# 100 A fused plug-in unit for busway

**Who and why**
- Plant electricians tap power from overhead busway to feed machines. They need a fused switch in a box that plugs onto a busway outlet and can be worked from the floor.

**Electrical**
- 600 V, 60 Hz, 100 A; three switched phases, neutral and ground. 200 kA at 480 V with Class R fuses.
- Contacts open and close at a speed that doesn't depend on the hand, and stand at least 18 mm apart when open.
- 25.4 mm through air between terminals of different phases.

**Must fit**
- Outlet to UL 857: four contacts at 19.05 mm pitch, in two rows 65 mm apart, on tabs 3.2 mm thick. Housing 144.6 mm wide, with rail lips 3 mm thick and a slot for an interlock.
- Fuses to UL 248-12: 200 mm long, 34 mm across, blades 19 x 3.2 mm. Other classes must not fit.
- Wires 8 to 1 AWG, with 76 mm from terminal mouth to end wall. Conduit 1 and 1 1/2 inch.

**Use**
- Worked by hand, hook stick or chain, beside or under the busway, with at most 160 N.
- When ON, the door stays shut and the unit can't be plugged on or pulled off. A tool may override the door.
- Locks OFF with an 8 mm padlock shackle.
- Ground connects first and parts last.
- Fuses change from the front without tools.

**Size and place**
- At most 560 mm along the busway, and 240 mm from the rail face to the foremost point, door shut and handle aside.
- At most 17 kg with fuses; one person lifts it overhead.
- Indoors, dry.

**Business**
- 2,000 a year; works cost at most $300 without fuses.
- Made by a sheet-metal switchgear shop. Dedicated cutting dies for metal pay only above 5,000 pieces a year. Assembly is by hand.

The designer's answer:

## What the busway, the fuse and the hand ask

At 17 kg the unit weighs 167 N, and a chain may add 160 N, so the fixing must hold about 330 N in any direction. I load copper to 2.5 A/mm² at most, which asks for 40 mm² at 100 A. The switch needs stored energy, because the hand may not set the speed.

## Four layout choices

| Question | Chosen | Rejected, and why |
|---|---|---|
| Where do the fuses go? | In line with the switch | In front of it: floor 6, clip seat 35 and half a fuse 17 add 58 mm. That makes 271 mm of depth, over 240 |
| Where is the handle? | On the end wall | On the door: its drive would have to part at each opening |
| What moves the blades? | A spring thrown past dead centre | The hand directly: a slow hand draws a long arc |
| How thick is the case? | 1.5 mm steel | 2.5 mm: 0.377 m² of body and door gains 3.0 kg, for 17.7 kg in all |

From the handle end come mechanism, switch, fuses, terminals and wiring space. The line is 505 mm long over handle and rear hanger.

## Throwing the blades

The crank carries the spring's pin at 56 mm radius and swings 34° to each side of dead centre. The spring's anchor stands 145 mm from the shaft. The spring shortens by 14.4 mm, from 130 to 535 N, and stores (130 + 535)/2 × 0.0144 = 4.8 J.

Its torque peaks near 20° before dead centre: 385 N × 29.4 mm = 11.3 N m. Friction should bring this to about 13 N m, an estimate to be tested. The handle's eyes stand 90 and 125 mm from the shaft, which gives 144 and 104 N.

A dog on the handle shaft pushes the crank through a slot with 32° of lost motion, so past dead centre the crank runs ahead of the hand. Its fork then strikes the rotor pin. Polyurethane sleeves stop the crank, domes stop the opening blades and silicone pads stop the rotor as it closes.

The rotor turns 50°, which leaves 20.3 mm between blade and jaw. At 45° the gap would be 17.7 mm, below the 18 mm asked.

## Three poles side by side

Fuse clips are 22 mm wide. At 48 mm pitch, 26 mm of air remains between them; at 46 mm it would be 24, too little. Fuse caps come within 14 mm of each other, so moulded walls stand between them.

The tightest copper carrying full current is the line clip beside its bolt hole: 40 mm², or 2.5 A/mm². Steel springs back the clips and jaws, so contact force doesn't rest on copper alone. A pin in each load clip holds up a fuse blade that lacks the Class R notch.

Each arc is drawn through five notched steel plates. A closed cover leads the gas toward the load end, away from the handle.

## One lever for door and busway

An eccentric on the rotor rocks one lever by 6°. In ON, its front hook blocks the door catch and its rear hook enters the busway's slot. The rear hook's tip is 134 mm from the pivot and moves 14 mm. A slotted head in the door lifts the catch when an electrician must override it.

With the door open, a sprung pawl stops the dog before the 32° of lost motion is used up, so the crank can't move.

The padlock hole has a plate of its own, which fits a bevelled corner of the shaft one way only. In the handle, a hole drilled for use under the busway would, once the handle is reset for use beside it, meet the bracket's hole 10° short of full ON, with the blades shut. The plate covers the bracket's hole except in OFF; the handle's own hole only lets the shackle by.

## Hanging it overhead

The alignment bracket goes up first. Its arms stand 145 mm apart over the 144.6 mm housing and centre it; a screw head in its middle then guides the box's hanger on. Under the busway that head carries no weight, so catches at both ends must hold the box before a hand lets go to bolt it. Four hooks clamp the rail lips. At 3 N m an M6 bolt pulls about 3/(0.2 × 0.006) = 2,500 N; the toe gets 12.5/39.5 of it, 790 N. Four toes press 3,160 N, so 330 N along the rails asks for a friction of 0.05 on the lips' two faces; a pull at the handle must confirm this. The ground fingers are set 12 mm further out than the others.

## Making 2,000 a year

A cutting die taken at $10,000 would add $5 to a piece used once per unit in the first year. The $300 aim therefore keeps such dies for metal pieces used three times or more.

| Pieces | Material | Process and what it asks |
|---|---|---|
| Body | DC01 steel | Turret punch and brake; knockouts clear of bends |
| Door, ledges, bottom wall, rear plate | DC01 steel | Laser and brake; bend radius one thickness |
| Top wall, hangers, brackets, levers, mechanism and lock plates | S355 steel | Laser and brake; the same radius |
| Shaft; dog | 42CrMo4 | Turned, flats milled; laser-cut |
| Pillars, studs, pins | S235; crank pin C45 | Turned; soft ends where riveted |
| Clips, jaws, stab fingers | CuCr1Zr | Stamped, silver plated; overbend |
| Contact blades | Copper ETP | Blanked, bevelled, silver plated |
| Arc plates; rail hooks | DC01; S355 | Stamped |
| Straps | Copper ETP | Laser and brake, tinned, epoxy with bare joints |
| Bases, rotor, stab insulator | BMC | Compression moulded; draft, no undercuts |
| Stab cover, neutral support | GPO-3 laminate | Routed; round slot ends |
| Arc cover | Flame-retardant polycarbonate | Injection moulded; even walls, one slide |
| Chute cheeks | Vulcanised fibre | Steel-rule die; flat outline |
| Lugs | 6061-T6 | Extruded, sawn, drilled; one section |
| Ground springs | Phosphor bronze | Laser-cut, formed |
| Crank hub | Phosphor bronze | Turned and reamed in one chucking |
| Jaw posts; ground tongue | Copper ETP | Turned; laser and brake; both tinned |
| Main, return and clip springs | Spring steel | Coiled or bent from wire |
| Labels | Polyester film | Steel-rule die |

Bought parts are fuses, fasteners, clinch nuts, mould-in inserts, hinges, shaft bush, washers, standard pins and all rubber stops.

## From open body to shut door

1. Weld the ledges into the body and coat it.
2. Rivet fingers to straps, lay them in the stab insulator, slide its cover on and screw the block in.
3. Fit the fuse and switch bases with their clips, then jaws, rotor, arc chutes and cover, then the interlock.
4. Build the mechanism on the top wall. The dog also fits the shaft half a turn wrong, so check that in OFF the lock plate's hole stands over the bracket's. A nail through the guide rod holds the main spring short.
5. Fit both end walls, rear plate, hangers, fuses and door.

## Against the brief

| Target | Verdict |
|---|---|
| 600 V, 100 A | To be tested for heating |
| 200 kA at 480 V | To be tested |
| Speed independent of the hand | Not shown yet with greased pivots and contacts: friction must be summed against the spring's 4.8 J and throws tested; not met when dry |
| Open gap 18 mm | Met, 20.3 mm |
| 25.4 mm between phase terminals | Met at clips and lugs, 26 mm or more; walls part the closer fuse caps, springs and straps |
| Outlet, housing, rails | Met by the sizes, 19.05 mm pitch, rows 65 mm apart and arms 145 mm over 144.6 mm; trial fit to be made |
| Class R fuses only | Met by the pin; to be tested |
| 8 to 1 AWG, 76 mm of room | Bore met, 11 mm; room 76.5 mm as drawn, tolerances still to be summed |
| Conduit 1 and 1 1/2 inch | Met, knockouts 35 and 50 mm |
| 160 N at the handle | 144 N estimated at the short eye; to be tested |
| Beside or under the busway | Beside it met, the handle resets in 45° steps; under it missed for want of catches |
| ON interlocks and override | Met by layout, front hook overlaps the catch by 5 mm, rear hook moves 14 mm; to be tested |
| 8 mm shackle | Met, 9 mm holes in lock plate and bracket |
| Ground first | Met, 12 mm ahead |
| Fuse change without tools | Met; finger latch, fuses pull straight out |
| 560 mm long | Met, 505 mm |
| 240 mm deep | Met, 213 mm over the latch |
| 17 kg | Met, 14.7 kg |
| $300 | Not costed; served by few dies and standard stops and fasteners, but pieces and assembly must be priced before release |

Weak spots that must change:
- Run wholly dry, the spring may not finish the throw and the hand must help. The manual therefore has pivots and contacts greased anew once a year, with the unit off the busway, and throws on aged grease must still bear that interval out. If they don't, the unit needs a stronger spring and a longer handle arm.
- Under the busway nothing holds the box until it is bolted. The catches need a shape that snaps onto the maker's rails, bears the whole 167 N at either end and lets go only while the box is held.

Trade-offs, of which the first and third stay open:
- The wiring room has only 0.5 mm to spare. If tolerances take more, the case must grow; 55 mm of length is free.
- In OFF the stabs, straps and covered jaws stay live.
- Straps of different phases pass closer than the terminals do and rely on epoxy and moulded walls; this spacing needs testing, and thicker epoxy if it flashes over, as the walls already reach the stab cover.
- The box has no seals, so it is for dry rooms only.

The model below still lacks the catches. They hold up its release, and so do the costing and the tests still open above, throws on aged grease among them.

design.py (build123d, millimetres) builds the pieces and their assembly, and ends with product, the parts list, where each made piece names the folder of its shop programs. Its other words: bodies: what moves as one, the first standing still; joins: how the copies of a body hold; joints: a tree, each at 0 in the pose drawn; after: joints that move first; holds_by: the pair that keeps a setting, or hand, or load; stops: copies that meet at the end of a range; followers: pushed along until they touch; springs: their two ends; order: each copy with the way it comes from, and how far; show: about six seconds of the product at work; stands: false if it is held, hung or bolted down; mounted: what a wall, door or bench holds; comes_out: pulls right out; pushed: stays until it is moved on; part_of: the larger machine; seat: steadied by a rider; yearly: how many are made in a year; spec: the ratings, loads, sizes and flows of such a product; aside: pushed off its place meanwhile; tools: tool points with their payload; harnesses: wires and cables with their ends, holds and runs, cut to length. Part 1 of 3:

FILE: design.py
"""Fusible busway plug-in unit: 100 A, 600 V, three poles, neutral and ground."""
from math import atan2, cos, degrees, dist, radians, sin, tan

from build123d import *


def polar(r, angle, about=(0, 0)):
    return about[0] + r * cos(radians(angle)), about[1] + r * sin(radians(angle))


def heading(start, end):
    return degrees(atan2(end[1] - start[1], end[0] - start[0]))


def mirrored(points):
    return [(x, -y) for x, y in points] + points[::-1]


# Stock and holes; bends have an inner radius of one thickness
SKIN, END_T, BRACKET_T, LEVER_T, CRANK_T = 1.5, 2, 2.5, 3, 4
BAR_T, BAR_W, CLIP_T, FINGER_T, BLADE_T, LEAF_T, LABEL_T = 3, 20, 1.2, 1.5, 3.2, 0.8, 0.2
M5_CLEAR, M6_CLEAR, RIVET_HOLE, CLINCH_D, CLINCH_M6, STANDOFF_D = 5.5, 6.6, 3.1, 6.4, 8.7, 7.1
PIVOT_D, SHANK_D, PIN_D, PLAY, DRAFT = 8, 6, 4, 0.2, 1
WASHER_T, CONE_T, CONE_R, SET_T, SINK_D = 1.6, 1.5, 7, 1.2, 10.8

# Door
DOOR_W, DOOR_H, DOOR_LIP, DOOR_Z = 244, 438, 17, 20
TOP = DOOR_Z + DOOR_H
NOTCH_W, NOTCH_H = 29, 9.5
DOOR_RIVETS = [(49.5, DOOR_Z + 289), (100, DOOR_Z + 289), (49.5, DOOR_Z + 257)]
DEFEAT_X, DEFEAT_Z, DEFEAT_HOLE = 70, DOOR_Z + 257, 10
HAZARD, HAZARD_AT = (61, 48, 0.5), (-87.5, DOOR_Z + 409.5)  # width, height, corner
POSITION, POSITION_AT = (45, 104, 3), (96, DOOR_Z + 346)
NAME, NAME_AT = (164, 34, 4), (0, DOOR_Z + 24)
HINGE_X, HINGE_Y, HINGE_Z, HINGE_L, DOOR_SWING = 68, 21, DOOR_Z - 3, 40, 180
HINGE_HOLES = [(-11, 16), (11, 16)]
BOND_X, BOND_Y, BOND_Z, BOND_FLANGE, BOND_RING = 70, 14, DOOR_Z + 26, 0.8, 1  # the door's earth lead

# Case
BOX_W, BOX_H, DEPTH, RIM, END_LIP = 239, 432.5, 167.5, SKIN + PLAY, 20
BOX_Z = DOOR_Z + 2.5
LID = BOX_Z + BOX_H
CEIL, INNER_X, INNER_Y = LID - END_T, BOX_W / 2 - SKIN, DEPTH - SKIN
END_SCREW_Y, END_SCREW_IN = (28, 148), 12
SIDE_SCREWS = [(y, z) for z in (LID - END_SCREW_IN, BOX_Z + END_SCREW_IN) for y in END_SCREW_Y]
KNOCKOUTS, KNOCKOUT_Z, KNOCKOUT_H = [(64, 35), (125, 50)], 74, 0.8
HINGE_SCREWS = [(s * HINGE_X + x, HINGE_Y + y) for s in (-1, 1) for x, y in HINGE_HOLES]
LEDGE_Y, LEDGE_Z, LEDGE_L, LEDGE_W, LEDGE_BAY = 130, 121, 237, 44, (146, 290)

# Switch and fuses; places along a pole count from the rotor's axis
PITCH, ROTOR_Y, ROTOR_Z, THROW = 48, 79, 340, 50
POLES, BARRIERS = (-PITCH, 0, PITCH), (-PITCH / 2, PITCH / 2)
AXIS_H, FLOOR_T, WALL, COVER_T, COVER_H, COVER_DRAFT = 35, 6, 4, 2.5, 57, 0.6
FLOOR = ROTOR_Y + AXIS_H
JAW_AT, JAW_BOLT, LINE_BOLT, LINE_CLIP, BASE_TOP, BASE_END, COVER_END = 52, 70, -18.5, -37, 83, -63, -21.5
DUCT_W, DUCT_H, DUCT_AT, RIB_T, RIB_H = 28, 6, 58, 3.6, 12.5
SHIELD_X, SHIELD_END, SHIELD_STEP, SHIELD_MID = 65, -48, 57.7, 22
FUSE_L, FUSE_D, FUSE_BLADE, FUSE_SPAN = 200, 34, 25.4, 172  # UL 248-12 Class R, 100 A, 600 V
LOAD_Z, LOAD_CLIP, LOAD_BOLT, REJECTION_L, STOP_L = ROTOR_Z + LINE_CLIP - FUSE_SPAN, -5, -37.5, 38, 25
EAR_X, PEG_D, PEG_HEAD, PEG_AT, POST_D, SPIGOT_D, PILOT_D, PILOT_L, INSERT_L = 82, 3, (5, 1), 5, 16, 11, 3.5, 14, 13
CLIP_W, CLIP_WALL, LAND, BEVEL_EDGE, BEVEL_ANGLE = 22, 11, (25.5, 34.5), 1.2, 20
JAW_FREE, CLIP_FREE = 0.3, 0.9  # degrees that each leaf is closed past its seat: with its spring it presses 29 N in a jaw, 38 N in a clip
RING_WIRE, RING_W, RING_R, RING_H, RING_TIP, RING_LEAN, RING_TAIL = 2.2, 25.6, 4.5, 32.5, 3, 30, 7  # the backing springs
RING_SUNK = RING_WIRE / 2 + PLAY
SWITCH_EARS = [(x, y) for x in (-EAR_X, EAR_X) for y in (-40, 8)]
FUSE_EARS = [(-EAR_X, 0), (EAR_X, 0)]
COVER_EARS, COVER_EAR_T, COVER_EAR_W = [(x, y) for x in (-80, 80) for y in (-19, 34)], 5, 11
GUSSET_T, GUSSET_GAP, GUSSET_L, GUSSET_H, GUSSET_TOE = 2, 9, 14, 25, 7
BUFFER_D, BUFFER_STEM, BUFFER_COLLAR, PAD_D, PAD_L, PAD_SEAT = 25, 5, 4, 9, 12, 8.4
BUFFER_AT = (COVER_H * cos(radians(THROW)) - (BAR_W + BUFFER_D) / 2) / sin(radians(THROW))
BASE_SCREWS = [(x, ROTOR_Z + y) for x, y in SWITCH_EARS] + [(x, LOAD_Z + y) for x, y in FUSE_EARS]
JOURNAL_D, RIM_D, BRIDGE_IN, BRIDGE_OUT, SQUARE = 20, 30, 17, 28, 14
BRIDGE_AT = (BRIDGE_IN + BRIDGE_OUT) / 2
ARM_X, ARM_R, ECCENTRIC_R, ECCENTRIC_D = -98, 27, 18, 12
CHUTE_W, CHEEK_T, CHEEK_AT, CHEEK_W, CHEEK_SUNK = 29, 2, 56, 44, 3
SHOULDER_X, SHOULDER_LEAN = PITCH + CHUTE_W / 2 + CHEEK_T + 0.5, 25  # the cover's bevelled left edge
PLATE_R, TAB_W, TAB_PITCH, PLATE_ANGLES = 65, 3, 9, range(12, 41, 7)
LUG_W, LUG_H, LUG_TANG, LUG_HOLE, LUG_BORE, LUG_BORE_H, LUG_TAP = 17, 30, 4, 6.4, 11, 16.5, 18
LUG_MOUTH, LUG_BACK, LUG_SEAT, LUG_RIB = 7.5, 22, 9, 2.5  # its seat ends where the anti-turn rib hangs down
LUG_SCREW, LUG_END = (LUG_MOUTH + LUG_BACK) / 2, -LUG_SEAT - PLAY - LUG_RIB
LUG_SECTION = [(LUG_BACK, 0), (LUG_BACK, LUG_H), (LUG_MOUTH, LUG_H), (LUG_MOUTH, LUG_TANG), (LUG_END, LUG_TANG), (LUG_END, -SKIN), (LUG_END + LUG_RIB, -SKIN), (LUG_END + LUG_RIB, 0)]

# Busway face, to the maker's outlet under UL 857
STAB_PITCH, STAB_Z, STAB_ROWS, GUIDE_GAP, GUIDE_Y, RAIL_Y = 19.05, 351.5, 65, 144.6, 279, 185.5
UPPER, LOWER = STAB_Z + STAB_ROWS / 2, STAB_Z - STAB_ROWS / 2
STABS = [(-STAB_PITCH / 2, UPPER), (STAB_PITCH / 2, LOWER), (1.5 * STAB_PITCH, UPPER), (-1.5 * STAB_PITCH, LOWER)]  # A, B, C, neutral
WINDOWS, WINDOW = [(STAB_PITCH / 2, UPPER), (-STAB_PITCH / 2, LOWER)], (62, 34)
STAB_FLANGE, FLANGE_T, STAB_COVER_T, STAB_SCREWS = (120, 126), 6, 3, [(-48, STAB_Z + 10), (48, STAB_Z - 10)]
STAB_Y, STRAP_Y, FINGER_Y, FINGER_ROOT, FINGER_RIVETS = INNER_Y - FLANGE_T, 133, 176, 20, (5, 14.5)
REAR_Y, REAR_Z, REAR_H = 181.5, 226, 196
REAR_SCREWS = [(x, z) for x in (-103, 103) for z in (240, 408)]
GROUND_X, GROUND_FINGER_Y, GROUND_HOLES = -48, 188, [(15, -6.5), (15, 6.5)]
LOCATOR_X, LOCATOR_Z, LOCATOR_HOLES = 52, 342, [(0, 13), (0, 25)]
FACE_SCREWS = [(GROUND_X + x, UPPER + z) for x, z in GROUND_HOLES] + [(LOCATOR_X + x, LOCATOR_Z + z) for x, z in LOCATOR_HOLES]
LEAVES, LEAF_HOLES = [(-68, 250), (68, 250)], [(0, 0), (0, 10)]
LEAF_RIVETS = [(x + u, z + v) for x, z in LEAVES for u, v in LEAF_HOLES]
HOOK_X, HOOK_SLOT, HOOK_SLOT_Z = 50, (6, 56), 258
STANDOFF_L, SUPPORT_T, NEUTRAL_X, NEUTRAL_Z, NEUTRAL_RUN, EARTH = 22, 4, -88, 199, -45, (88, 96)
NEUTRAL_RIVETS, SUPPORT_HOLES = (32, 44), (-43, 80)
STANDOFFS = [(NEUTRAL_X, NEUTRAL_Z + z) for z in SUPPORT_HOLES]
NEUTRAL_Y = DEPTH - STANDOFF_L - SUPPORT_T - BAR_T

# Hangers
HANGER_W, HANGER_H, HANGER_T = 226, 34, 3
HANGER_SCREWS = [(x, 148) for x in (-100, 0, 100)]
CLAMP_X, CLAMP_H, CLAMP_T, CLAMP_W, CLAMP_UP, CLAMP_DOWN, RAIL_LIP = 92, 24, 6, 19, 20, 13, 3
CLAMP_TOE, CLAMP_HEEL, KEY_HOLE, FRONT_BOLTS, HEAD_HOLES = 27, 12.5, 9, (-55, 55), (11, 16)
CLAMPS = (-CLAMP_X, CLAMP_X)
CLAMP_KEYS = [x + s * CLAMP_HEEL for x in CLAMPS for s in (-1, 1)]  # each hook is keyed shut, and keyed open half a turn from there

# Handle and padlock bracket
SHAFT, HANDLE_Z, HANDLE_W, HANDLE_U, HANDLE_H = (-52, ROTOR_Y), TOP + 11, 40, 42, 27
HANDLE_EYES, EYE_D, EYE_RIM, HANDLE_INDEX, PADLOCK_R, PADLOCK_D = (-90, 125), 18, 29, 45, 50, 9
LOCK_HUB, LOCK_RIM, LOCK_SECTOR, KEY_FLAT, KEY_ANGLE = 30, 60, (168, 229, 290), 7.3, 120  # the lock plate, and the shaft's bevelled corner
LOCK_X, LOCK_Y, LOCK_W, LOCK_HOLES = -86, 51, 28, [(-7.5, -22), (2.5, -22)]
LOCK_RIVETS = [(LOCK_X + x, LOCK_Y + y) for x, y in LOCK_HOLES]

# Over-centre mechanism; its pivots and the contacts are greased
SWING, LOST = 34, 32  # the crank to each side of dead centre; the handle's lost motion
HANDLE_TURN, DOG_ANGLE = 2 * SWING + LOST, SWING + LOST / 2
SHAFT_D, COLLAR_D, BUSH_D, BUSH_L, BUSH_FLANGE, WAVE_GAP, HANDLE_FLATS, DOG_FLATS = 12, 24, 18, 8, 3, 0.7, 14, 8.5
DOG_R, DOG_HALF, DRIVE_R, DRIVE_D, DRIVE_L = 49, 42.5, 35, 12, 3.5
CRANK_R, CRANK_W, FORK_R, FORK_SIDES, FORK_DROP, FORK_H, FORK_SLOPE = 56, 44, 54, (-33, 35), 76, 24, 25
# The gap at the rotor pin's height: the crank runs 12 degrees past dead centre before it strikes the pin
FORK_GAP = 2 * (polar(FORK_R, SWING)[1] - polar(ARM_R, THROW / 2)[1] + PIVOT_D / 2 + PLAY / 2) / cos(radians(SWING))
CRANK_Z, FRAME_Z = CEIL - 16.5, CEIL - 21
DOG_Z, ROD_Z = FRAME_Z + PLAY, CRANK_Z + 1.5 * CRANK_T + PLAY
ANCHOR_AT, ROCKER_T, WING_L, WING_ANGLE, WING_SLOT, TENON = 145, 3, 24, 60, 6, 8
WING_ROOT = (-1.5 * CRANK_T / sin(radians(WING_ANGLE)), 0)
ANCHOR, CRANK_PIN = (SHAFT[0] + ANCHOR_AT, SHAFT[1]), polar(CRANK_R, SWING, SHAFT)
ROD_ANGLE = heading(CRANK_PIN, ANCHOR)
ROD_W, ROD_TAIL, ROD_SHOULDER, ROD_SEAT, KEEPER_D = 9.5, 4.8, 18.5, dist(CRANK_PIN, ANCHOR) - 2 * CRANK_T, 2
ROD_STROKE = dist(CRANK_PIN, ANCHOR) + CRANK_R - ANCHOR_AT
MAIN_WIRE, MAIN_D, MAIN_L = 3.2, 17.5, ROD_SEAT - ROD_SHOULDER - WASHER_T - ROCKER_T
PILLAR_D, PILLAR_TAP, SHAFT_TAP, GROOVE_D, GROOVE_W = 10, 9, 13, 6, 0.75
SLEEVE_D, SLEEVE_AT = 25, 40  # the buffers that stop crank and dog
PILLARS = [polar((CRANK_W + SLEEVE_D) / 2, s * (90 - SWING), polar(SLEEVE_AT, s * (180 - SWING), SHAFT)) for s in (-1, 1)] + [(ANCHOR[0] - 12, ANCHOR[1] - 24)]

# Latch; places count from the middle of the door's notch
LATCH_Z, LATCH_SLIDE = TOP - 8.2, 7.5
LATCH_ROOM = 0.8  # between barb and door, for coats and bends
LATCH_OUTLINE = [(-5.5, 14), (-5.5, -3), (2, -30), (13, -22), (21, -3), (21, -LATCH_ROOM), (14, -LATCH_ROOM), (14, 14), (105, 14), (105, 34), (-22, 34), (-22, 14)]
LATCH_STUDS, LATCH_PIN, LATCH_SHIM = [(-12, 24), (88, 24)], (30, 24), 0.5
RETURN_WIRE, RETURN_D, RETURN_SPAN, PIN_LOW, PIN_SHORT, PIN_LONG, NECK, NECK_D = 0.7, 6, 30, 8, 10, 14, 2, 2.4
LATCH_FIXED = [(LATCH_PIN[0] + RETURN_SPAN, LATCH_PIN[1])]

# Interlocks; places count from each piece's pivot
TONGUE_Y, DEFEAT_D, DEFEAT_HEAD, DEFEAT_SHANK, DEFEAT_FLATS, DEFEAT_SET = 17, 9, 16.5, 7, 5, 1
DEFEAT_SLOT, DEFEAT_TURN = (1.5, 2), 30
CATCH_Y, CATCH_STOP, CATCH_PIN = TONGUE_Y + LEVER_T + PLAY, (15, 275), (11, 0)
CATCH_FIXED = [(CATCH_PIN[0], -RETURN_SPAN), polar(*CATCH_STOP)]  # spring anchor, stop
LEVER_X, LEVER_Y, LEVER_Z, LEVER_TURN = 94, 96, 260, 6
ECCENTRIC_OFF, ECCENTRIC_ON = (polar(ECCENTRIC_R, a, (ROTOR_Y - LEVER_Y, ROTOR_Z - LEVER_Z)) for a in (THROW, 0))
PAWL_AT, PAWL_TURN, PAWL_W, PAWL_PIN, PAWL_TOE, PAWL_STRUT, PAWL_FINGER = (35, -53), 20, 9, (0, -15), -40, (36, 62), (17, -25)
PAWL = (SHAFT[0] + PAWL_AT[0], SHAFT[1] + PAWL_AT[1])
PAWL_STOP = polar((PAWL_W + PIN_D) / 2, PAWL_FINGER[1] + PAWL_TURN + 90, polar(PAWL_FINGER[0], PAWL_FINGER[1] + PAWL_TURN))
PAWL_FIXED = [(PAWL_PIN[0] + RETURN_SPAN, PAWL_PIN[1]), PAWL_STOP]  # spring anchor, stop
FRAME_SCREWS = [(106, 248), (106, 284)]

FRONT, BACK, LEFT, RIGHT, DOWN = Rot(90, 0, 0), Rot(-90, 0, 0), Rot(0, -90, 0), Rot(0, 90, 0), Rot(0, 180, 0)
ON_BASE, HANGING = (Align.CENTER, Align.CENTER, Align.MIN), (Align.CENTER, Align.CENTER, Align.MAX)
CUT = Mode.SUBTRACT


# Sketch features
def strip(points, t, r=None):
    """The section of a bent strip, from its centre line."""
    with BuildSketch() as section:
        with BuildLine():
            FilletPolyline(*points, radius=(r or t) + t / 2)
        trace(line_width=t)
    add(section.sketch)


def outline(points, r=0, mode=Mode.ADD):
    with BuildSketch() as shape:
        Polygon(*points, align=None)
        if r:
            fillet(shape.vertices(), r)
    add(shape.sketch, mode=mode)


def patch(x0, y0, x1, y1, r=0, mode=Mode.ADD):
    outline([(x0, y0), (x1, y0), (x1, y1), (x0, y1)], r, mode)


def circles(d, points, mode=Mode.ADD):
    with Locations(*points):
        Circle(d / 2, mode=mode)


def flatted_hole(d, flats, angle=0, mode=CUT):
    with BuildSketch() as hole:
        Circle(d / 2 + 0.05)
        Rectangle(flats + 0.1, 2 * d, rotation=angle, mode=Mode.INTERSECT)
    add(hole.sketch, mode=mode)


def arc_slot(r, start, sweep, width, mode=CUT):
    with BuildLine(mode=Mode.PRIVATE) as path:
        CenterArc((0, 0), r, start, sweep)
    SlotArc(path.edge(), width, mode=mode)


def bar(start, end, width, mode=Mode.ADD):
    SlotCenterPoint((Vector(start) + Vector(end)) / 2, end, width, mode=mode)


def tenons(at, play=0, mode=Mode.ADD):
    """The ends of the spring bracket's wings."""
    with Locations(at), Locations(*[Pos(polar(WING_L - TENON / 2, a, WING_ROOT)) * Rot(0, 0, a) for a in (-WING_ANGLE, WING_ANGLE)]):
        Rectangle(TENON + play, CRANK_T + play, mode=mode)


def turned(steps, start=0):
    """A stepped round along z from (diameter, end) pairs."""
    points = [(0, start)]
    for d, end in steps:
        points += [(d / 2, points[-1][1]), (d / 2, end)]
    with BuildPart() as round_:
        with BuildSketch(Plane.XZ):
            outline(points + [(0, points[-1][1])])
        revolve(axis=Axis.Z)
    add(round_.part)


def cored(d, depth):
    """A moulded hole below the current places, d across at its bottom."""
    Cone(d / 2, d / 2 + depth * sin(radians(DRAFT)), depth, align=HANGING, mode=CUT)


def end_edge(builder, which):
    return builder.faces().sort_by(Axis.Z)[which].outer_wire().edges()


# Case
def make_body():
    x, y = (BOX_W - SKIN) / 2, DEPTH - SKIN / 2
    with BuildPart() as p:
        with BuildSketch():
            strip([(-x, RIM), (-x, y), (x, y), (x, RIM)], SKIN)
        extrude(amount=BOX_H)
        with BuildSketch(Plane.XZ.shift_origin((0, 0, -BOX_Z))):
            with Locations(*WINDOWS):
                Rectangle(*WINDOW)
            with Locations((HOOK_X, HOOK_SLOT_Z)):
                Rectangle(*HOOK_SLOT)
            circles(CLINCH_D, REAR_SCREWS + STAB_SCREWS)
            circles(STANDOFF_D, STANDOFFS)
            circles(CLINCH_M6, [EARTH])
            with Locations((EARTH[0], EARTH[1] + LUG_END + LUG_RIB / 2)):  # for the earth lug's rib
                Rectangle(LUG_W + 3 * PLAY, LUG_RIB + 2 * PLAY)
        extrude(amount=-DEPTH, mode=CUT)
        with BuildSketch(Plane.YZ.shift_origin((0, 0, -BOX_Z))):
            circles(M5_CLEAR, SIDE_SCREWS)
        extrude(amount=BOX_W, both=True, mode=CUT)
        for side, inward in ((-1, RIGHT), (1, LEFT)):
            for y, d in KNOCKOUTS:  # for 1 and 1 1/2 inch conduit; single rings
                with Locations(Pos(side * BOX_W / 2, y, KNOCKOUT_Z - BOX_Z) * inward):
                    Cylinder(d / 2, SKIN + KNOCKOUT_H, align=ON_BASE)
                    Cylinder(d / 2, KNOCKOUT_H, align=ON_BASE, mode=CUT)
    return p.part


def end_wall():
    x, y, z = INNER_X - END_T / 2, INNER_Y - END_T / 2, -END_T / 2
    with BuildPart() as p:
        with BuildSketch(Plane.XZ.offset(-RIM)):
            strip([(-x, -END_LIP), (-x, z), (x, z), (x, -END_LIP)], END_T)
        extrude(amount=RIM + 2 * END_T - INNER_Y)
        with BuildSketch(Plane.YZ):
            strip([(RIM, z), (y, z), (y, -END_LIP)], END_T)
        extrude(amount=INNER_X - 2 * END_T, both=True)
        with BuildSketch(Plane.YZ):
            circles(CLINCH_D, [(y, -END_SCREW_IN) for y in END_SCREW_Y])
        extrude(amount=INNER_X, both=True, mode=CUT)
        with Locations(*HANGER_SCREWS):
            Hole(CLINCH_D / 2)
    return p.part


def make_top_wall():
    with BuildPart() as p:
        add(end_wall())
        with BuildSketch():
            circles(BUSH_D, [SHAFT])
            circles(SHANK_D + 0.1, PILLARS + LATCH_STUDS)
            tenons(ANCHOR, 2 * PLAY)
            circles(4.1, LOCK_RIVETS)
            circles(PIN_D, LATCH_FIXED)
        extrude(amount=-END_T, mode=CUT)
    return p.part


def make_bottom_wall():
    with BuildPart() as p:
        add(end_wall())
        with Locations(*HINGE_SCREWS):
            Hole(CLINCH_D / 2)
    return p.part


def ledge(side):
    m = BRACKET_T / 2
    with BuildPart() as p:
        with BuildSketch():
            strip([(-side * LEDGE_W, m), (-side * m, m), (-side * m, -24)], BRACKET_T)
        extrude(amount=LEDGE_L)
        with BuildSketch(Plane.XZ):
            circles(CLINCH_D, [(x - side * INNER_X, z - LEDGE_Z) for x, z in BASE_SCREWS + FRAME_SCREWS if x * side > 0])
        extrude(amount=-BRACKET_T, mode=CUT)
    return p.part


def make_left_ledge():
    with BuildPart() as p:
        add(ledge(-1))
        with BuildSketch(Plane.YZ.shift_origin((0, 0, -LEDGE_Z))):  # a bay for the neutral terminal
            patch(-2 * BRACKET_T, LEDGE_BAY[0], BRACKET_T, LEDGE_BAY[1])
        extrude(amount=LEDGE_W, mode=CUT)
    return p.part


def make_right_ledge():
    return ledge(1)


def make_door():
    m, bend, seam = SKIN / 2, 2 * SKIN, SKIN + PLAY
    x = DOOR_W / 2 - m
    with BuildPart() as p:
        with BuildSketch(Plane.XY.offset(bend)):
            strip([(-x, DOOR_LIP), (-x, m), (x, m), (x, DOOR_LIP)], SKIN)
        extrude(amount=DOOR_H - 2 * bend)
        with BuildSketch(Plane.YZ):
            strip([(DOOR_LIP, m), (m, m), (m, DOOR_H - m), (DOOR_LIP, DOOR_H - m)], SKIN)
        extrude(amount=DOOR_W / 2 - bend, both=True)
        with BuildSketch(Plane.YZ.offset(-x), Plane.YZ.offset(x)):  # the lips meet at the corners
            patch(bend + 0.5, seam, DOOR_LIP, DOOR_H - seam)
        extrude(amount=m, both=True)
        with BuildSketch(Plane.XY.offset(m), Plane.XY.offset(DOOR_H - m)):
            patch(seam - DOOR_W / 2, bend + 0.5, DOOR_W / 2 - seam, DOOR_LIP)
        extrude(amount=m, both=True)
        with BuildSketch(Plane.XZ.shift_origin((0, 0, -DOOR_Z))):
            patch(-NOTCH_W / 2, TOP - NOTCH_H, NOTCH_W / 2, TOP)
            circles(3.3, DOOR_RIVETS)
            circles(DEFEAT_HOLE, [(DEFEAT_X, DEFEAT_Z)])
        extrude(amount=-bend - 0.5, mode=CUT)
    return p.part


def label(size):
    with BuildPart() as p:
        with BuildSketch():
            RectangleRounded(*size)
        extrude(amount=LABEL_T)
    return p.part


def make_hazard_label():
    return label(HAZARD)


def make_position_label():
    return label(POSITION)


def make_name_label():
    return label(NAME)


def make_latch():
    with BuildPart() as p:
        with BuildSketch() as s:
            outline(LATCH_OUTLINE)
            fillet(s.vertices().filter_by(lambda v: abs(v.Y) > 10), 4)
            circles(PADLOCK_D, [(5, -8)], CUT)
            circles(PIN_D, [LATCH_PIN], CUT)
            for x, y in LATCH_STUDS + LATCH_FIXED:
                SlotCenterPoint((x + LATCH_SLIDE / 2, y), (x, y), PIVOT_D, mode=CUT)
        extrude(amount=BRACKET_T)
    return p.part


def stud(grip, steps):
    """A shouldered pin above z = 0 whose shank is riveted over below a sheet."""
    with BuildPart() as p:
        turned([(1.5 * SHANK_D, -grip), (SHANK_D, 0)] + steps, -grip - SET_T)
    return p.part


def make_latch_stud():
    shoulder = CEIL - LATCH_Z + PLAY
    return stud(END_T, [(PIVOT_D - PLAY, shoulder), (12, shoulder + 2)])


def make_pivot_stud():
    shoulder = LEVER_T + 1.5 * PLAY
    return stud(LEVER_T, [(PIVOT_D - PLAY, shoulder), (12, shoulder + 2)])


# Handle and mechanism
def make_handle():
    """Drawn as shipped. For chains its star hole is set clockwise on the shaft, so that it swings about the level: one step beside a busway,
    three under one. The padlock holds the lock plate; the hole here only lets its shackle by."""
    x, low, high = (HANDLE_U - LEVER_T) / 2, LEVER_T / 2, HANDLE_H - LEVER_T / 2
    root = HANDLE_U / 2 + LEVER_T + 1
    with BuildPart() as p:
        with BuildSketch(Plane.XZ):
            strip([(-root, high), (-x, high), (-x, low), (x, low), (x, high), (root, high)], LEVER_T)
        extrude(amount=HANDLE_W / 2, both=True)
        with BuildSketch(Plane.XY.offset(high)):  # arms with eyes for a hook stick or chain
            for start, eye in zip((-root, root), HANDLE_EYES):
                outline(mirrored(sorted([(start, HANDLE_W / 2), (eye, EYE_RIM / 2)])))
                circles(EYE_RIM, [(eye, 0)])
                circles(EYE_D, [(eye, 0)], CUT)
            circles(PADLOCK_D + 3, [(-PADLOCK_R, 0)], CUT)
        extrude(amount=low, both=True)
        with BuildSketch():
            for angle in (0, HANDLE_INDEX):
                Rectangle(HANDLE_FLATS + PLAY, HANDLE_FLATS + PLAY, rotation=angle)
        extrude(amount=LEVER_T, mode=CUT)
    return p.part


def make_padlock_bracket():
    m, top = CRANK_T / 2, HANDLE_Z + HANDLE_H - LEVER_T - 3.5 - LID
    x, y = SHAFT[0] - LOCK_X, SHAFT[1] - LOCK_Y
    with BuildPart() as p:
        with BuildSketch(Plane.YZ):
            strip([(-29, m), (0, m), (0, top - m), (y + 10, top - m)], CRANK_T)
        extrude(amount=LOCK_W / 2, both=True)
        with BuildSketch(Plane.XY.offset(top)):
            bar((x - PADLOCK_R, y), (0, y), 20)
        extrude(amount=-CRANK_T)
        with BuildSketch():
            circles(4.1, LOCK_HOLES)
            circles(PADLOCK_D, [(x - PADLOCK_R, y)])
            circles(60, [(x, y)])  # room for the handle's hub
        extrude(amount=top, mode=CUT)
    return p.part


def make_lock_plate():
    """It lies on the handle and fits the shaft one way only. Its sector covers the bracket's hole except in OFF."""
    with BuildPart() as p:
        with BuildSketch() as s:
            Circle(LOCK_RIM)
            outline([(0, 0), *[polar(2 * LOCK_RIM, angle) for angle in LOCK_SECTOR]], mode=Mode.INTERSECT)
            fillet(s.vertices().filter_by(lambda v: v.X ** 2 + v.Y ** 2 > LOCK_HUB ** 2), 4)
            Circle(LOCK_HUB)
            Rectangle(HANDLE_FLATS + PLAY, HANDLE_FLATS + PLAY, mode=CUT)
            with Locations(polar(KEY_FLAT + PLAY / 2 + 3, KEY_ANGLE)):  # fills the corner that the shaft lacks
                Rectangle(6, 12, rotation=KEY_ANGLE)
            circles(PADLOCK_D, [(-PADLOCK_R, 0)], CUT)
        extrude(amount=LEVER_T)
    return p.part


def make_shaft():
    """z = 0 is the handle's seat. One corner is bevelled askew at the top, for the lock plate."""
    collar, dog, groove = LID + BUSH_FLANGE + WAVE_GAP - HANDLE_Z, DOG_Z - HANDLE_Z, FRAME_Z - LEVER_T - HANDLE_Z
    top = HANDLE_H + LEVER_T - PLAY
    with BuildPart() as p:
        turned([(PIVOT_D - PLAY, groove - GROOVE_W), (GROOVE_D, groove), (PIVOT_D - PLAY, dog), (SHAFT_D - 0.1, collar), (COLLAR_D, top)], groove - 3)
        chamfer(end_edge(p, 0), 0.5)
        for z, height, flats, count in ((0, top + PLAY, HANDLE_FLATS, 4), (dog, CRANK_T + PLAY, DOG_FLATS, 2)):
            with Locations((0, 0, z)), PolarLocations(flats / 2 + 5, count):
                Box(10, COLLAR_D, height, align=ON_BASE, mode=CUT)
        with Locations(Pos(0, 0, HANDLE_H - 1) * Rot(0, 0, KEY_ANGLE) * Pos(KEY_FLAT + 5, 0, 0)):
            Box(10, COLLAR_D, CRANK_T + PLAY, align=ON_BASE, mode=CUT)
        with Locations((0, 0, top)):
            Hole(3, SHAFT_TAP)
            Hole(2.5, SHAFT_TAP + 3)
    return p.part


def make_dog():
    """A sector whose slot takes the drive pin with lost motion; its edges meet the buffers and the pawl."""
    with BuildPart() as p:
        with BuildSketch() as s:
            Circle(DOG_R)
            outline([(0, 0), *mirrored([polar(2 * DOG_R, DOG_HALF)])], mode=Mode.INTERSECT)
            Circle(14)
            fillet(s.vertices().filter_by(lambda v: abs(v.Y) > 1), 2)
            arc_slot(DRIVE_R, -LOST / 2, LOST, DRIVE_D + 2 * PLAY)
            flatted_hole(SHAFT_D - 0.1, DOG_FLATS, -DOG_ANGLE)
        extrude(amount=CRANK_T)
    return p.part


def make_crank():
    """The arm at +x carries the spring; the fork hangs down at -x. Both jaws slope so as to push hardest while the blades are in the contacts."""
    m, w, pin = CRANK_T / 2, CRANK_W / 2, ROTOR_Z + polar(ARM_R, THROW / 2)[0] - CRANK_Z
    slope, top, g = tan(radians(FORK_SLOPE)), FORK_H - FORK_DROP, FORK_GAP / 2
    closing = [(-g - 0.5 + (z - pin) * slope, z) for z in (top, -FORK_DROP)]
    opening = [(g, -FORK_DROP), (g, pin - 1.5), (g + 4 * slope, pin + 2.5), (g - 7, top)]
    left, right = ([(y, -FORK_DROP), (y, top), (root, -12)] for y, root in zip(FORK_SIDES, (-w, w)))
    with BuildPart() as p:
        with BuildSketch(Plane.XZ):
            strip([(-w, m), (m - FORK_R, m), (m - FORK_R, -12)], CRANK_T)
        extrude(amount=w, both=True)
        with BuildSketch():
            outline(mirrored([(-w, w), (0, w), (CRANK_R, 8)]))
            circles(16, [(CRANK_R, 0)])
        extrude(amount=CRANK_T)
        with BuildSketch(Plane.YZ.offset(-FORK_R)) as fork:
            outline((opening + closing + left + right[::-1])[::-1])
            fillet(fork.vertices().filter_by(lambda v: abs(v.X) < w - 1), 4)
        extrude(amount=CRANK_T)
        with BuildSketch():
            Circle(BUSH_D / 2)
            circles(SHANK_D + 0.1, [(DRIVE_R, 0)])
            circles(SHANK_D, [(CRANK_R, 0)])
        extrude(amount=CRANK_T, mode=CUT)
    return p.part


def make_crank_hub():
    with BuildPart() as p:
        turned([(BUSH_D + 0.07, CRANK_T), (COLLAR_D, LID + BUSH_FLANGE - BUSH_L - 2 * PLAY - CRANK_Z)])
        chamfer(end_edge(p, 0), 0.4)
        Hole(SHAFT_D / 2)
    return p.part


def make_crank_pin():
    """Pressed in flush with the crank's underside; its head runs just under the top wall, which keeps it in."""
    with BuildPart() as p:
        turned([(SHANK_D + 0.04, CRANK_T), (PIVOT_D - PLAY, 2 * CRANK_T + 2 * PLAY), (12, CEIL - CRANK_Z - 1)])
        chamfer(end_edge(p, 0), 0.3)
    return p.part


def make_drive_pin():
    """It ends inside the dog, clear of the frame plate's edge."""
    return stud(CRANK_T, [(DRIVE_D, DRIVE_L)])


def make_guide_rod():
    """A nail through the hole in its tail holds the spring short during assembly."""
    keeper = ROD_SEAT + CRANK_T + KEEPER_D / 2
    with BuildPart() as p:
        with BuildSketch():
            Circle(9)
            patch(0, -9, ROD_SHOULDER, 9)
            patch(0, -ROD_W / 2, ROD_SEAT - ROCKER_T - ROD_STROKE - 1.5, ROD_W / 2, 2)
            patch(0, -ROD_TAIL / 2, keeper + 10, ROD_TAIL / 2, 2)
            circles(PIVOT_D, [(0, 0)], CUT)
            circles(KEEPER_D, [(keeper, 0)], CUT)
        extrude(amount=CRANK_T / 2, both=True)
    return p.part


def make_spring_bracket():
    """Tenoned into top wall and frame plate. The guide rod slides through its nose, on which the spring's washer rocks."""
    height, wings = CEIL - FRAME_Z, (-WING_ANGLE, WING_ANGLE)
    with BuildPart() as p:
        with BuildSketch():
            strip([polar(WING_L, wings[0], WING_ROOT), WING_ROOT, polar(WING_L, wings[1], WING_ROOT)], CRANK_T)
        extrude(amount=height)
        with BuildSketch(Plane.XY.offset(-LEVER_T)):
            tenons((0, 0))
        extrude(amount=LEVER_T + height + END_T)
        with Locations(*[Pos(*WING_ROOT, ROD_Z - FRAME_Z) * Rot(0, 0, a) for a in wings]):
            Box(2 * WING_SLOT, 2 * CRANK_T, CRANK_T + 3 * PLAY, mode=CUT)
    return p.part


def make_pillar():
    with BuildPart() as p:
        add(stud(END_T, [(PILLAR_D, CEIL - FRAME_Z)]))
        with Locations((0, 0, CEIL - FRAME_Z)):
            Hole(2.5, PILLAR_TAP)
            Hole(2.1, PILLAR_TAP + 3)
    return p.part


def make_frame_plate():
    """It lies under the pawl's whole sweep."""
    pillars = [(x - SHAFT[0], y - SHAFT[1]) for x, y in PILLARS]
    x, y, end, front = pillars[1][0], pillars[1][1] + 9, ANCHOR_AT + 14, 5 - SHAFT[1]
    with BuildPart() as p:
        with BuildSketch():
            outline([(x - 9, -y), (x + 6, front), (74, front), (74, -11), (end - 50, -11), (end - 34, -34), (end, -34), (end, 29), (end - 24, 29), (end - 40, 11), (20, 11), (x + 9, y), (x - 9, y)], 6)
            circles(PIVOT_D, [(0, 0)], CUT)
            tenons((ANCHOR_AT, 0), 2 * PLAY, CUT)
            with Locations(PAWL_AT):
                circles(SHANK_D + 0.1, [(0, 0)], CUT)
                circles(PIN_D, PAWL_FIXED, CUT)
        extrude(amount=-LEVER_T)
        with Locations(*[Pos(x, y, -LEVER_T) * DOWN for x, y in pillars]):  # sunk heads clear the switch
            CounterSinkHole(M5_CLEAR / 2, SINK_D / 2, counter_sink_angle=90)
    return p.part


def tube(outside, bore, length):
    with BuildPart() as p:
        Cylinder(outside / 2, length, align=ON_BASE)
        Hole(bore / 2)
    return p.part


def make_main_spring():
    return tube(MAIN_D, MAIN_D - 2 * MAIN_WIRE, MAIN_L)  # the coils' envelope


def make_return_spring():
    return tube(RETURN_D, RETURN_D - 2 * RETURN_WIRE, RETURN_SPAN - PIN_D)  # the envelope between the pins, without the hooks' ends in their necks


# Switch and fuse bases: z points to the door, y along the poles
def base_feet(ears):
    with BuildPart() as p:
        with BuildSketch(Plane.XY.offset(-FLOOR_T)):
            for x, y in ears:
                SlotCenterPoint((x * 0.94, y), (x, y), 14)
        extrude(amount=FLOOR_T, taper=DRAFT)
        with Locations(*[(x, y, -FLOOR_T) for x, y in ears]):
            Cone(6.2, 6.5, LEDGE_Y - FLOOR - FLOOR_T, align=HANGING)
        with Locations(*ears):
            cored(M5_CLEAR, FLOOR_T)
        with Locations(*[Pos(x, y, FLOOR - LEDGE_Y) * DOWN for x, y in ears]):
            cored(M5_CLEAR, LEDGE_Y - FLOOR - FLOOR_T)
    return p.part


def rib(x0, y0, x1, y1, height, start=0, mode=Mode.ADD):
    """A drafted wall, or a groove."""
    with BuildSketch(Plane.XY.offset(start), mode=Mode.PRIVATE) as root:
        patch(x0, y0, x1, y1)
    extrude(root.sketch, amount=height, taper=DRAFT, mode=mode)


def clip_seats(bolt, pin, springs, finished):
    """For each pole a blind insert, a pocket where the clip traps a pin's head, and grooves for the backing springs."""
    for x in POLES:
        with Locations((x, bolt, -FLOOR_T)):
            Cone(8.5, 9, INSERT_L + 3 - FLOOR_T, align=HANGING)
        with Locations((x, pin)):
            cored(PEG_HEAD[0] + PLAY, PEG_HEAD[1] + PLAY / 2)
        for y in springs:
            rib(x - CHUTE_W / 2, y - RING_SUNK, x + CHUTE_W / 2, y + RING_SUNK, -2 * RING_SUNK, mode=CUT)
        if finished:
            with Locations((x, bolt)):
                add(make_insert(bored=False), mode=CUT)


def post_holes():
    """Funnels that find the jaw posts as the base is lowered over them."""
    with BuildPart() as p:
        with Locations(*[(x, JAW_BOLT) for x in POLES]):
            Cone(POST_D / 2 - 1, SPIGOT_D / 2 + 0.3, FLOOR_T, align=HANGING)
    return p.part


def make_switch_base(finished=True):
    w, t, top = 1.5 * PITCH + WALL / 2 + 0.6, RIB_T / 2, BASE_TOP + 0.6
    with BuildPart() as p:
        with BuildSketch(Plane.XY.offset(-FLOOR_T)):
            patch(-w, BASE_END, w, top, 2)
        extrude(amount=FLOOR_T + AXIS_H, taper=DRAFT)
        with Locations(*[(x, y, -FLOOR_T) for x, y in COVER_EARS]):
            Cone(7.2, 6.4, FLOOR_T + AXIS_H, align=ON_BASE)
        with BuildSketch(Plane.XY.offset(AXIS_H)):  # a cell for each pole
            for x in POLES:
                patch(x - (PITCH - WALL) / 2, BASE_END - 5, x + (PITCH - WALL) / 2, BASE_TOP - 3, 2)
        extrude(amount=-AXIS_H, taper=DRAFT, mode=CUT)
        rib(-1.5 * PITCH, BRIDGE_AT - t, 1.5 * PITCH, BRIDGE_AT + t, RIB_H)  # creepage across the open switch
        with Locations(*[(x, BRIDGE_AT) for x in POLES]):
            Cone(7.3, 7, PAD_SEAT + PAD_L / 2, align=ON_BASE)
            with Locations((0, 0, PAD_SEAT + PAD_L / 2)):
                cored(PAD_D - 2 * PLAY, PAD_L / 2)
        for x in BARRIERS:
            rib(x - 3, BASE_END - 25, x + 3, COVER_END - 1, FLOOR_T + AXIS_H + 22, -FLOOR_T)  # between the fuse caps
            rib(x - 4.3, 33, x + 4.3, BASE_TOP - 6, AXIS_H + 8)  # the cover's partition stands in a slot
            rib(x - 1.6, 32, x + 1.6, BASE_TOP - 5, -8, AXIS_H + 8, CUT)
        # Behind the floor, walls shield the live posts, part the straps and back the stab cover
        for x0, y0, x1, y1 in [*[(x, SHIELD_END, x, top - t) for x in (-SHIELD_X, SHIELD_MID, SHIELD_X)], (-SHIELD_X, top - t, SHIELD_X, top - t),
                               (0, SHIELD_END, 0, SHIELD_STEP), (BARRIERS[0], SHIELD_STEP, 0, SHIELD_STEP), (BARRIERS[0], SHIELD_STEP, BARRIERS[0], top - t)]:
            rib(x0 - t, y0 - t, x1 + t, y1 + t, FLOOR + FLOOR_T + 0.5 + STAB_COVER_T - STAB_Y, -FLOOR_T)
        add(base_feet(SWITCH_EARS))
        with Locations((0, 0, AXIS_H)):
            Cylinder(JOURNAL_D / 2 + 0.15, 2 * w, rotation=(0, 90, 0), mode=CUT)
            with Locations(*COVER_EARS):
                cored(PILOT_D - PLAY, PILOT_L)
        with BuildSketch():
            with Locations(*[(x + s * (CHUTE_W + CHEEK_T) / 2, CHEEK_AT) for x in POLES for s in (-1, 1)]):
                Rectangle(CHEEK_T + 0.4, CHEEK_W + 0.4)
        extrude(amount=-CHEEK_SUNK, taper=DRAFT, mode=CUT)
        clip_seats(LINE_BOLT, LINE_CLIP + PEG_AT, (LINE_CLIP, 0, JAW_AT), finished)
        for x in POLES:
            with Locations((x, PEG_AT), (x, JAW_AT - PEG_AT)):  # pegs keep the clips from turning
                Cylinder(PEG_D / 2, 2.5, align=ON_BASE)
        add(post_holes(), mode=CUT)
    return p.part


def make_fuse_base(finished=True):
    w, start, end = 1.5 * PITCH + WALL / 2, -64, 22
    with BuildPart() as p:
        with BuildSketch(Plane.XY.offset(-FLOOR_T)):
            patch(-w, start, w, end, 3)
        extrude(amount=FLOOR_T, taper=DRAFT)
        for x in BARRIERS:  # high between the fuse caps, low where the wires turn
            rib(x - 2.5, start - 6, x + 2.5, 0, FLOOR_T + RIB_H, -FLOOR_T)
            rib(x - 2.5, LOAD_BOLT + LUG_MOUTH, x + 2.5, 48, FLOOR_T + AXIS_H + 22, -FLOOR_T)
        for x in (4 - w, w - 4):  # creepage to the fixing screws
            rib(x - RIB_T / 2, start + 2, x + RIB_T / 2, end - 2, RIB_H)
        add(base_feet(FUSE_EARS))
        for x in POLES:
            for side in (x - CLIP_W / 2 - PLAY - RIB_T, x + CLIP_W / 2 + PLAY):  # they take the wire screw's torque
                rib(side, LOAD_BOLT - LUG_SEAT, side + RIB_T, LOAD_CLIP - 4, 6)
            rib(x - LUG_W / 2 - 1, LOAD_BOLT + LUG_END - 1, x + LUG_W / 2 + 1, LOAD_BOLT - LUG_SEAT + 1, -1, mode=CUT)
        clip_seats(LOAD_BOLT, 0, [LOAD_CLIP], finished)
    return p.part


def cover_shoulder():
    """It leans away from the crank's fork, which overruns OFF as it sinks into its sleeve."""
    out, up = polar(1, SHOULDER_LEAN)
    return Plane((-SHOULDER_X, 0, COVER_H), z_dir=(-out, 0, up))


def cover_cells():
    with BuildPart() as p:
        with BuildSketch():
            for x in POLES:
                patch(x - (PITCH - COVER_T) / 2, COVER_END + COVER_T, x + (PITCH - COVER_T) / 2, BASE_TOP - COVER_T, 4)
        extrude(amount=COVER_H, taper=COVER_DRAFT)
        fillet(p.edges().group_by(Axis.Z)[-1], 3)
        split(bisect_by=cover_shoulder(), keep=Keep.BOTTOM)
        with BuildSketch(Plane.XY.offset(COVER_H)):  # a half collar backs each buffer
            with Locations(*[(x, BUFFER_AT) for x in POLES]):
                arc_slot((BUFFER_D + COVER_T) / 2 + PLAY, 180, 180, COVER_T, Mode.ADD)
        extrude(amount=-BUFFER_COLLAR, taper=DRAFT, mode=CUT)
        with BuildSketch():  # each chute opens into its duct
            for x in POLES:
                patch(x - DUCT_W / 2, DUCT_AT, x + DUCT_W / 2, BASE_TOP - COVER_T)
        extrude(amount=COVER_H + COVER_T + DUCT_H, taper=COVER_DRAFT)
        with Locations(*[(x, BUFFER_AT, COVER_H) for x in POLES]):
            Cylinder(BUFFER_STEM / 2, COVER_T + 1, align=ON_BASE)
        Cylinder(JOURNAL_D / 2 + 0.15, 3 * PITCH + 2 * COVER_T, rotation=(0, 90, 0))  # the rotor's seats
    return p.part


def cover_ducts():
    with BuildPart() as p:
        with BuildSketch(Plane.XZ.offset(-COVER_END)):
            with Locations(*[(x, COVER_H + COVER_T + DUCT_H / 2) for x in POLES]):
                Rectangle(DUCT_W - 1, DUCT_H + 1)
        extrude(amount=COVER_END - DUCT_AT - 1, taper=COVER_DRAFT)
    return p.part


def cover_gussets():
    """They brace the two ears that take the buffers' blow."""
    x, y = 1.5 * PITCH, COVER_EARS[-1][1]
    inner, outer = GUSSET_GAP / 2, GUSSET_GAP / 2 + GUSSET_T
    with BuildPart() as p:
        with BuildSketch():
            patch(x, y - outer, x + GUSSET_L, y + outer)
        extrude(amount=GUSSET_H, taper=COVER_DRAFT)
        with BuildSketch(Plane.XY.offset(COVER_EAR_T)):
            patch(x, y - inner, x + GUSSET_L, y + inner)
        extrude(amount=GUSSET_H, taper=-COVER_DRAFT, mode=CUT)
        split(bisect_by=Plane((x, 0, GUSSET_H), z_dir=(GUSSET_H - GUSSET_TOE, 0, GUSSET_L)), keep=Keep.BOTTOM)
        mirror(about=Plane.YZ)
    return p.part


def make_arc_cover():
    """Shut toward the door: a duct for each pole cools the gas and lets it out toward the load end, away from latch and handle."""
    w = 1.5 * PITCH + COVER_T / 2
    with BuildPart() as p:
        with BuildSketch():
            patch(-w, COVER_END, w, BASE_TOP, 6.5)
        extrude(amount=COVER_H + COVER_T, taper=COVER_DRAFT)
        fillet(end_edge(p, -1), 5.5)
        split(bisect_by=cover_shoulder().offset(COVER_T), keep=Keep.BOTTOM)
        with BuildSketch():
            for x in POLES:
                patch(x - DUCT_W / 2 - COVER_T, COVER_END, x + DUCT_W / 2 + COVER_T, BASE_TOP)
        extrude(amount=COVER_H + 2 * COVER_T + DUCT_H, taper=COVER_DRAFT)
        with BuildSketch():
            for x, y in COVER_EARS:
                SlotCenterPoint((x * 0.94, y), (x, y), COVER_EAR_W)
        extrude(amount=COVER_EAR_T)
        add(cover_gussets())
        with BuildSketch():
            circles(4.5, COVER_EARS)
        extrude(amount=COVER_EAR_T, mode=CUT)
        add(cover_cells(), mode=CUT)
        add(cover_ducts(), mode=CUT)
    return p.part


def rotor_hollows():
    """Under each bridge is room for the clip in which the blade's heel turns."""
    with BuildPart() as p:
        with BuildSketch():
            with Locations(*[(x, 0) for x in POLES]):
                Rectangle(CLIP_W + 5, RIM_D + 6)
        extrude(amount=BRIDGE_IN, taper=DRAFT)
    return p.part


def rotor_disc(x, d, width, y=0):
    """A rim with draft on both faces."""
    r, w = d / 2 + 1, width / 2
    with BuildPart() as p:
        with BuildSketch(Plane.XZ):
            outline([(x - w, 0), (x - w + 0.5, -r), (x + w - 0.5, -r), (x + w, 0), (x + w - 0.5, r), (x - w + 0.5, r)])
        extrude(amount=r + y, both=True)
        with BuildSketch(Plane.YZ.offset(x)):
            if y:  # drawn out to a crank web
                SlotCenterPoint((y / 2, 0), (y, 0), d)
            else:
                Circle(d / 2)
        extrude(amount=w, both=True, mode=Mode.INTERSECT)
    return p.part


def make_rotor(finished=True):
    """Axis along x, blades along z. The walls of base and cover stand in the grooves between its rims."""
    outer, inner = (PITCH - WALL) / 2 - 2 * PLAY, (CLIP_W + 5) / 2
    rims = [x + s * (outer + inner) / 2 for x in POLES for s in (-1, 1)]
    ends = [ARM_X, *rims, EAR_X - 1]
    with BuildPart() as p:
        for x in rims:
            add(rotor_disc(x, RIM_D, outer - inner))
        split(bisect_by=Plane.XY, keep=Keep.BOTTOM)
        with BuildSketch():
            with Locations(*[(x, 0) for x in POLES]):
                Rectangle(2 * outer, RIM_D)
        extrude(amount=BRIDGE_OUT, taper=DRAFT)
        add(rotor_hollows(), mode=CUT)
        for start, end in zip(ends[::2], ends[1::2]):
            with BuildSketch(Plane.YZ.offset(start)):
                Circle(JOURNAL_D / 2)
            extrude(amount=end - start)
        add(rotor_disc(ends[-1], JOURNAL_D + 2, 10, ECCENTRIC_R - 4))
        with BuildSketch(Plane.YZ.offset(ends[-1])):
            circles(ECCENTRIC_D, [(ECCENTRIC_R, 0)])
        extrude(amount=LEVER_X + 1 - ends[-1])
        with BuildSketch(Plane.YZ.offset(ARM_X)):
            Rectangle(SQUARE, SQUARE, rotation=45)
        extrude(amount=PLAY - LEVER_T)
        with BuildSketch(Plane.XZ):  # draft on both ends
            left, right = ARM_X - LEVER_T + PLAY, LEVER_X + 1
            outline([(left, 0), (left + 0.5, -RIM_D), (right - 0.5, -RIM_D), (right, 0), (right - 0.5, RIM_D), (left + 0.5, RIM_D)])
        extrude(amount=RIM_D, both=True, mode=Mode.INTERSECT)
        if finished:
            with Locations(Pos(ARM_X - LEVER_T + PLAY, 0, 0) * LEFT):
                Hole(PILOT_D / 2, PILOT_L)
            with Locations(*[(x, 0, 0) for x in POLES]):
                add(make_contact_blade(), mode=CUT)
    return p.part


def make_contact_blade(bevelled=True):
    w, m = BAR_W / 2, BLADE_T / 2
    with BuildPart() as p:
        with BuildSketch(Plane.YZ):
            patch(-w, -w, w, JAW_AT + w, 5)
            circles(5, [(0, BRIDGE_AT)], CUT)  # keys it in the moulding
        extrude(amount=m, both=True)
        if bevelled:  # the entering edge, on both faces
            with BuildSketch():
                outline([(BEVEL_EDGE / 2, w), polar(w, BEVEL_ANGLE - 90, (BEVEL_EDGE / 2, w)), (w, w)])
                mirror(about=Plane.YZ)
            extrude(amount=JAW_AT + w, both=True, mode=CUT)
    return p.part


def make_rotor_arm():
    with BuildPart() as p:
        with BuildSketch(Plane.YZ):
            outline([(-18, -17), (18, -17), (8, ARM_R + 8), (-8, ARM_R + 8)], 8)
            Rectangle(SQUARE + 0.1, SQUARE + 0.1, rotation=45 + THROW / 2, mode=CUT)
            circles(SHANK_D + 0.1, [(0, ARM_R)], CUT)
        extrude(amount=-LEVER_T)
    return p.part


def make_rotor_pin():
    return stud(LEVER_T, [(12, 2), (PIVOT_D, 14)])


def clip(jaws, start, end, bolt, pegs):
    """A channel with a pair of sprung leaves at each of jaws, for a UL 248-12 Class R blade of 19 x 3.2."""
    m, wall, grip = CLIP_T / 2, (CLIP_W - CLIP_T) / 2, (BLADE_T + CLIP_T) / 2
    leaf = [(wall, m), (wall, 14), (grip, LAND[0]), (grip, LAND[1]), (grip + 2.5, LAND[1] + 3)]
    with BuildPart() as p:
        with BuildSketch(Plane.XZ.offset(-start)):
            strip([(-x, z) for x, z in leaf[::-1]] + leaf, CLIP_T)
        extrude(amount=start - end)
        with BuildSketch(Plane.YZ):
            patch(start, 0, end, CLIP_WALL)
            for y in jaws:
                patch(y - BAR_W / 2, 0, y + BAR_W / 2, 2 * AXIS_H)
        extrude(amount=CLIP_W, both=True, mode=Mode.INTERSECT)
        with BuildSketch():
            circles(PEG_D + PLAY, [(0, y) for y in pegs])
            circles(M6_CLEAR, [(0, bolt)])
        extrude(amount=CLIP_T, mode=CUT)
    return p.part


def make_contact_jaw():
    return clip([0], -BAR_W / 2, JAW_BOLT - JAW_AT + CONE_R, JAW_BOLT - JAW_AT, [-PEG_AT])


def make_line_clip():
    return clip([0, LINE_CLIP], LINE_CLIP - BAR_W / 2, BAR_W / 2, LINE_BOLT, [PEG_AT, LINE_CLIP + PEG_AT])


def make_load_clip():
    return clip([LOAD_CLIP], LOAD_BOLT - LUG_SEAT, LOAD_CLIP + BAR_W / 2, LOAD_BOLT, [0])


def clip_spring_side():
    """The corners of one leg: foot, shoulder, the knee that presses, and its end."""
    x, knee = RING_W / 2, (RING_TIP, RING_H)
    return [(x, 0), (x, RING_H - (x - RING_TIP) / tan(radians(RING_LEAN))), knee, polar(RING_TAIL, 90 - RING_LEAN, knee)]

def make_clip_spring():
    """It slides over a clip from the end; its back lies under the clip, in a groove of the base."""
    side = clip_spring_side()
    with BuildPart() as p:
        with BuildLine(Plane.XZ) as path:
            FilletPolyline(*side[::-1], *[(-x, z) for x, z in side], radius=RING_R)
        with BuildSketch(path.wire() ^ 0):
            Circle(RING_WIRE / 2)
        sweep()
    return p.part


def make_arc_plate(staked=True):
    w, grip, head = CHUTE_W / 2, CHUTE_W + 2 * CHEEK_T, 0.8
    with BuildPart() as p:
        with BuildSketch(Plane.XZ):
            patch(-w, -15, w, 10, 1.5)
            with GridLocations(0, TAB_PITCH, 1, 2):
                Rectangle(grip + (0 if staked else 3 * head), TAB_W)
                if staked:
                    with GridLocations(grip + head, 0, 2, 1):
                        Rectangle(head, 1.5 * TAB_W)
            outline([(-6, -18), (6, -18), (3, 1), (-3, 1)], 2, CUT)
        extrude(amount=SKIN / 2, both=True)
    return p.part


def make_chute_cheek():
    with BuildPart() as p:
        with BuildSketch(Plane.YZ):
            patch(-COVER_H + 0.1, CHEEK_AT - CHEEK_W / 2, AXIS_H + CHEEK_SUNK, CHEEK_AT + CHEEK_W / 2, 1.5)
            circles(TAB_W + 2 * PLAY, [polar(PLATE_R + s * TAB_PITCH / 2, 90 + angle) for angle in PLATE_ANGLES for s in (-1, 1)], CUT)
        extrude(amount=CHEEK_T / 2, both=True)
    return p.part


def make_lug():
    """For an M6 screw and one conductor of 8 to 1 AWG: the thread runs on to 1 above the bore's floor."""
    with BuildPart() as p:
        with BuildSketch(Plane.YZ):
            outline(LUG_SECTION)
        extrude(amount=LUG_W / 2, both=True)
        Hole(LUG_HOLE / 2)
        with BuildSketch(Plane.XZ):
            circles(LUG_BORE, [(0, LUG_BORE_H)])
        extrude(amount=-LUG_BACK, mode=CUT)
        with Locations((0, LUG_SCREW, LUG_H - LUG_TAP)):
            Cylinder(5, LUG_TAP, align=ON_BASE, mode=CUT)
            Cone(0, 4.25, 2.5, align=HANGING, mode=CUT)
    return p.part


def make_neutral_support():
    """The terminal's nut stands free in a hole, so that no plastic lies in the joint."""
    with BuildPart() as p:
        with BuildSketch():
            patch(-12, SUPPORT_HOLES[0] - 9, 12, SUPPORT_HOLES[1] + 9, 3)
            circles(M5_CLEAR, [(0, y) for y in SUPPORT_HOLES], CUT)
            circles(4.1, [(0, y) for y in NEUTRAL_RIVETS], CUT)
            Circle(5.75, mode=CUT)
        extrude(amount=SUPPORT_T)
    return p.part
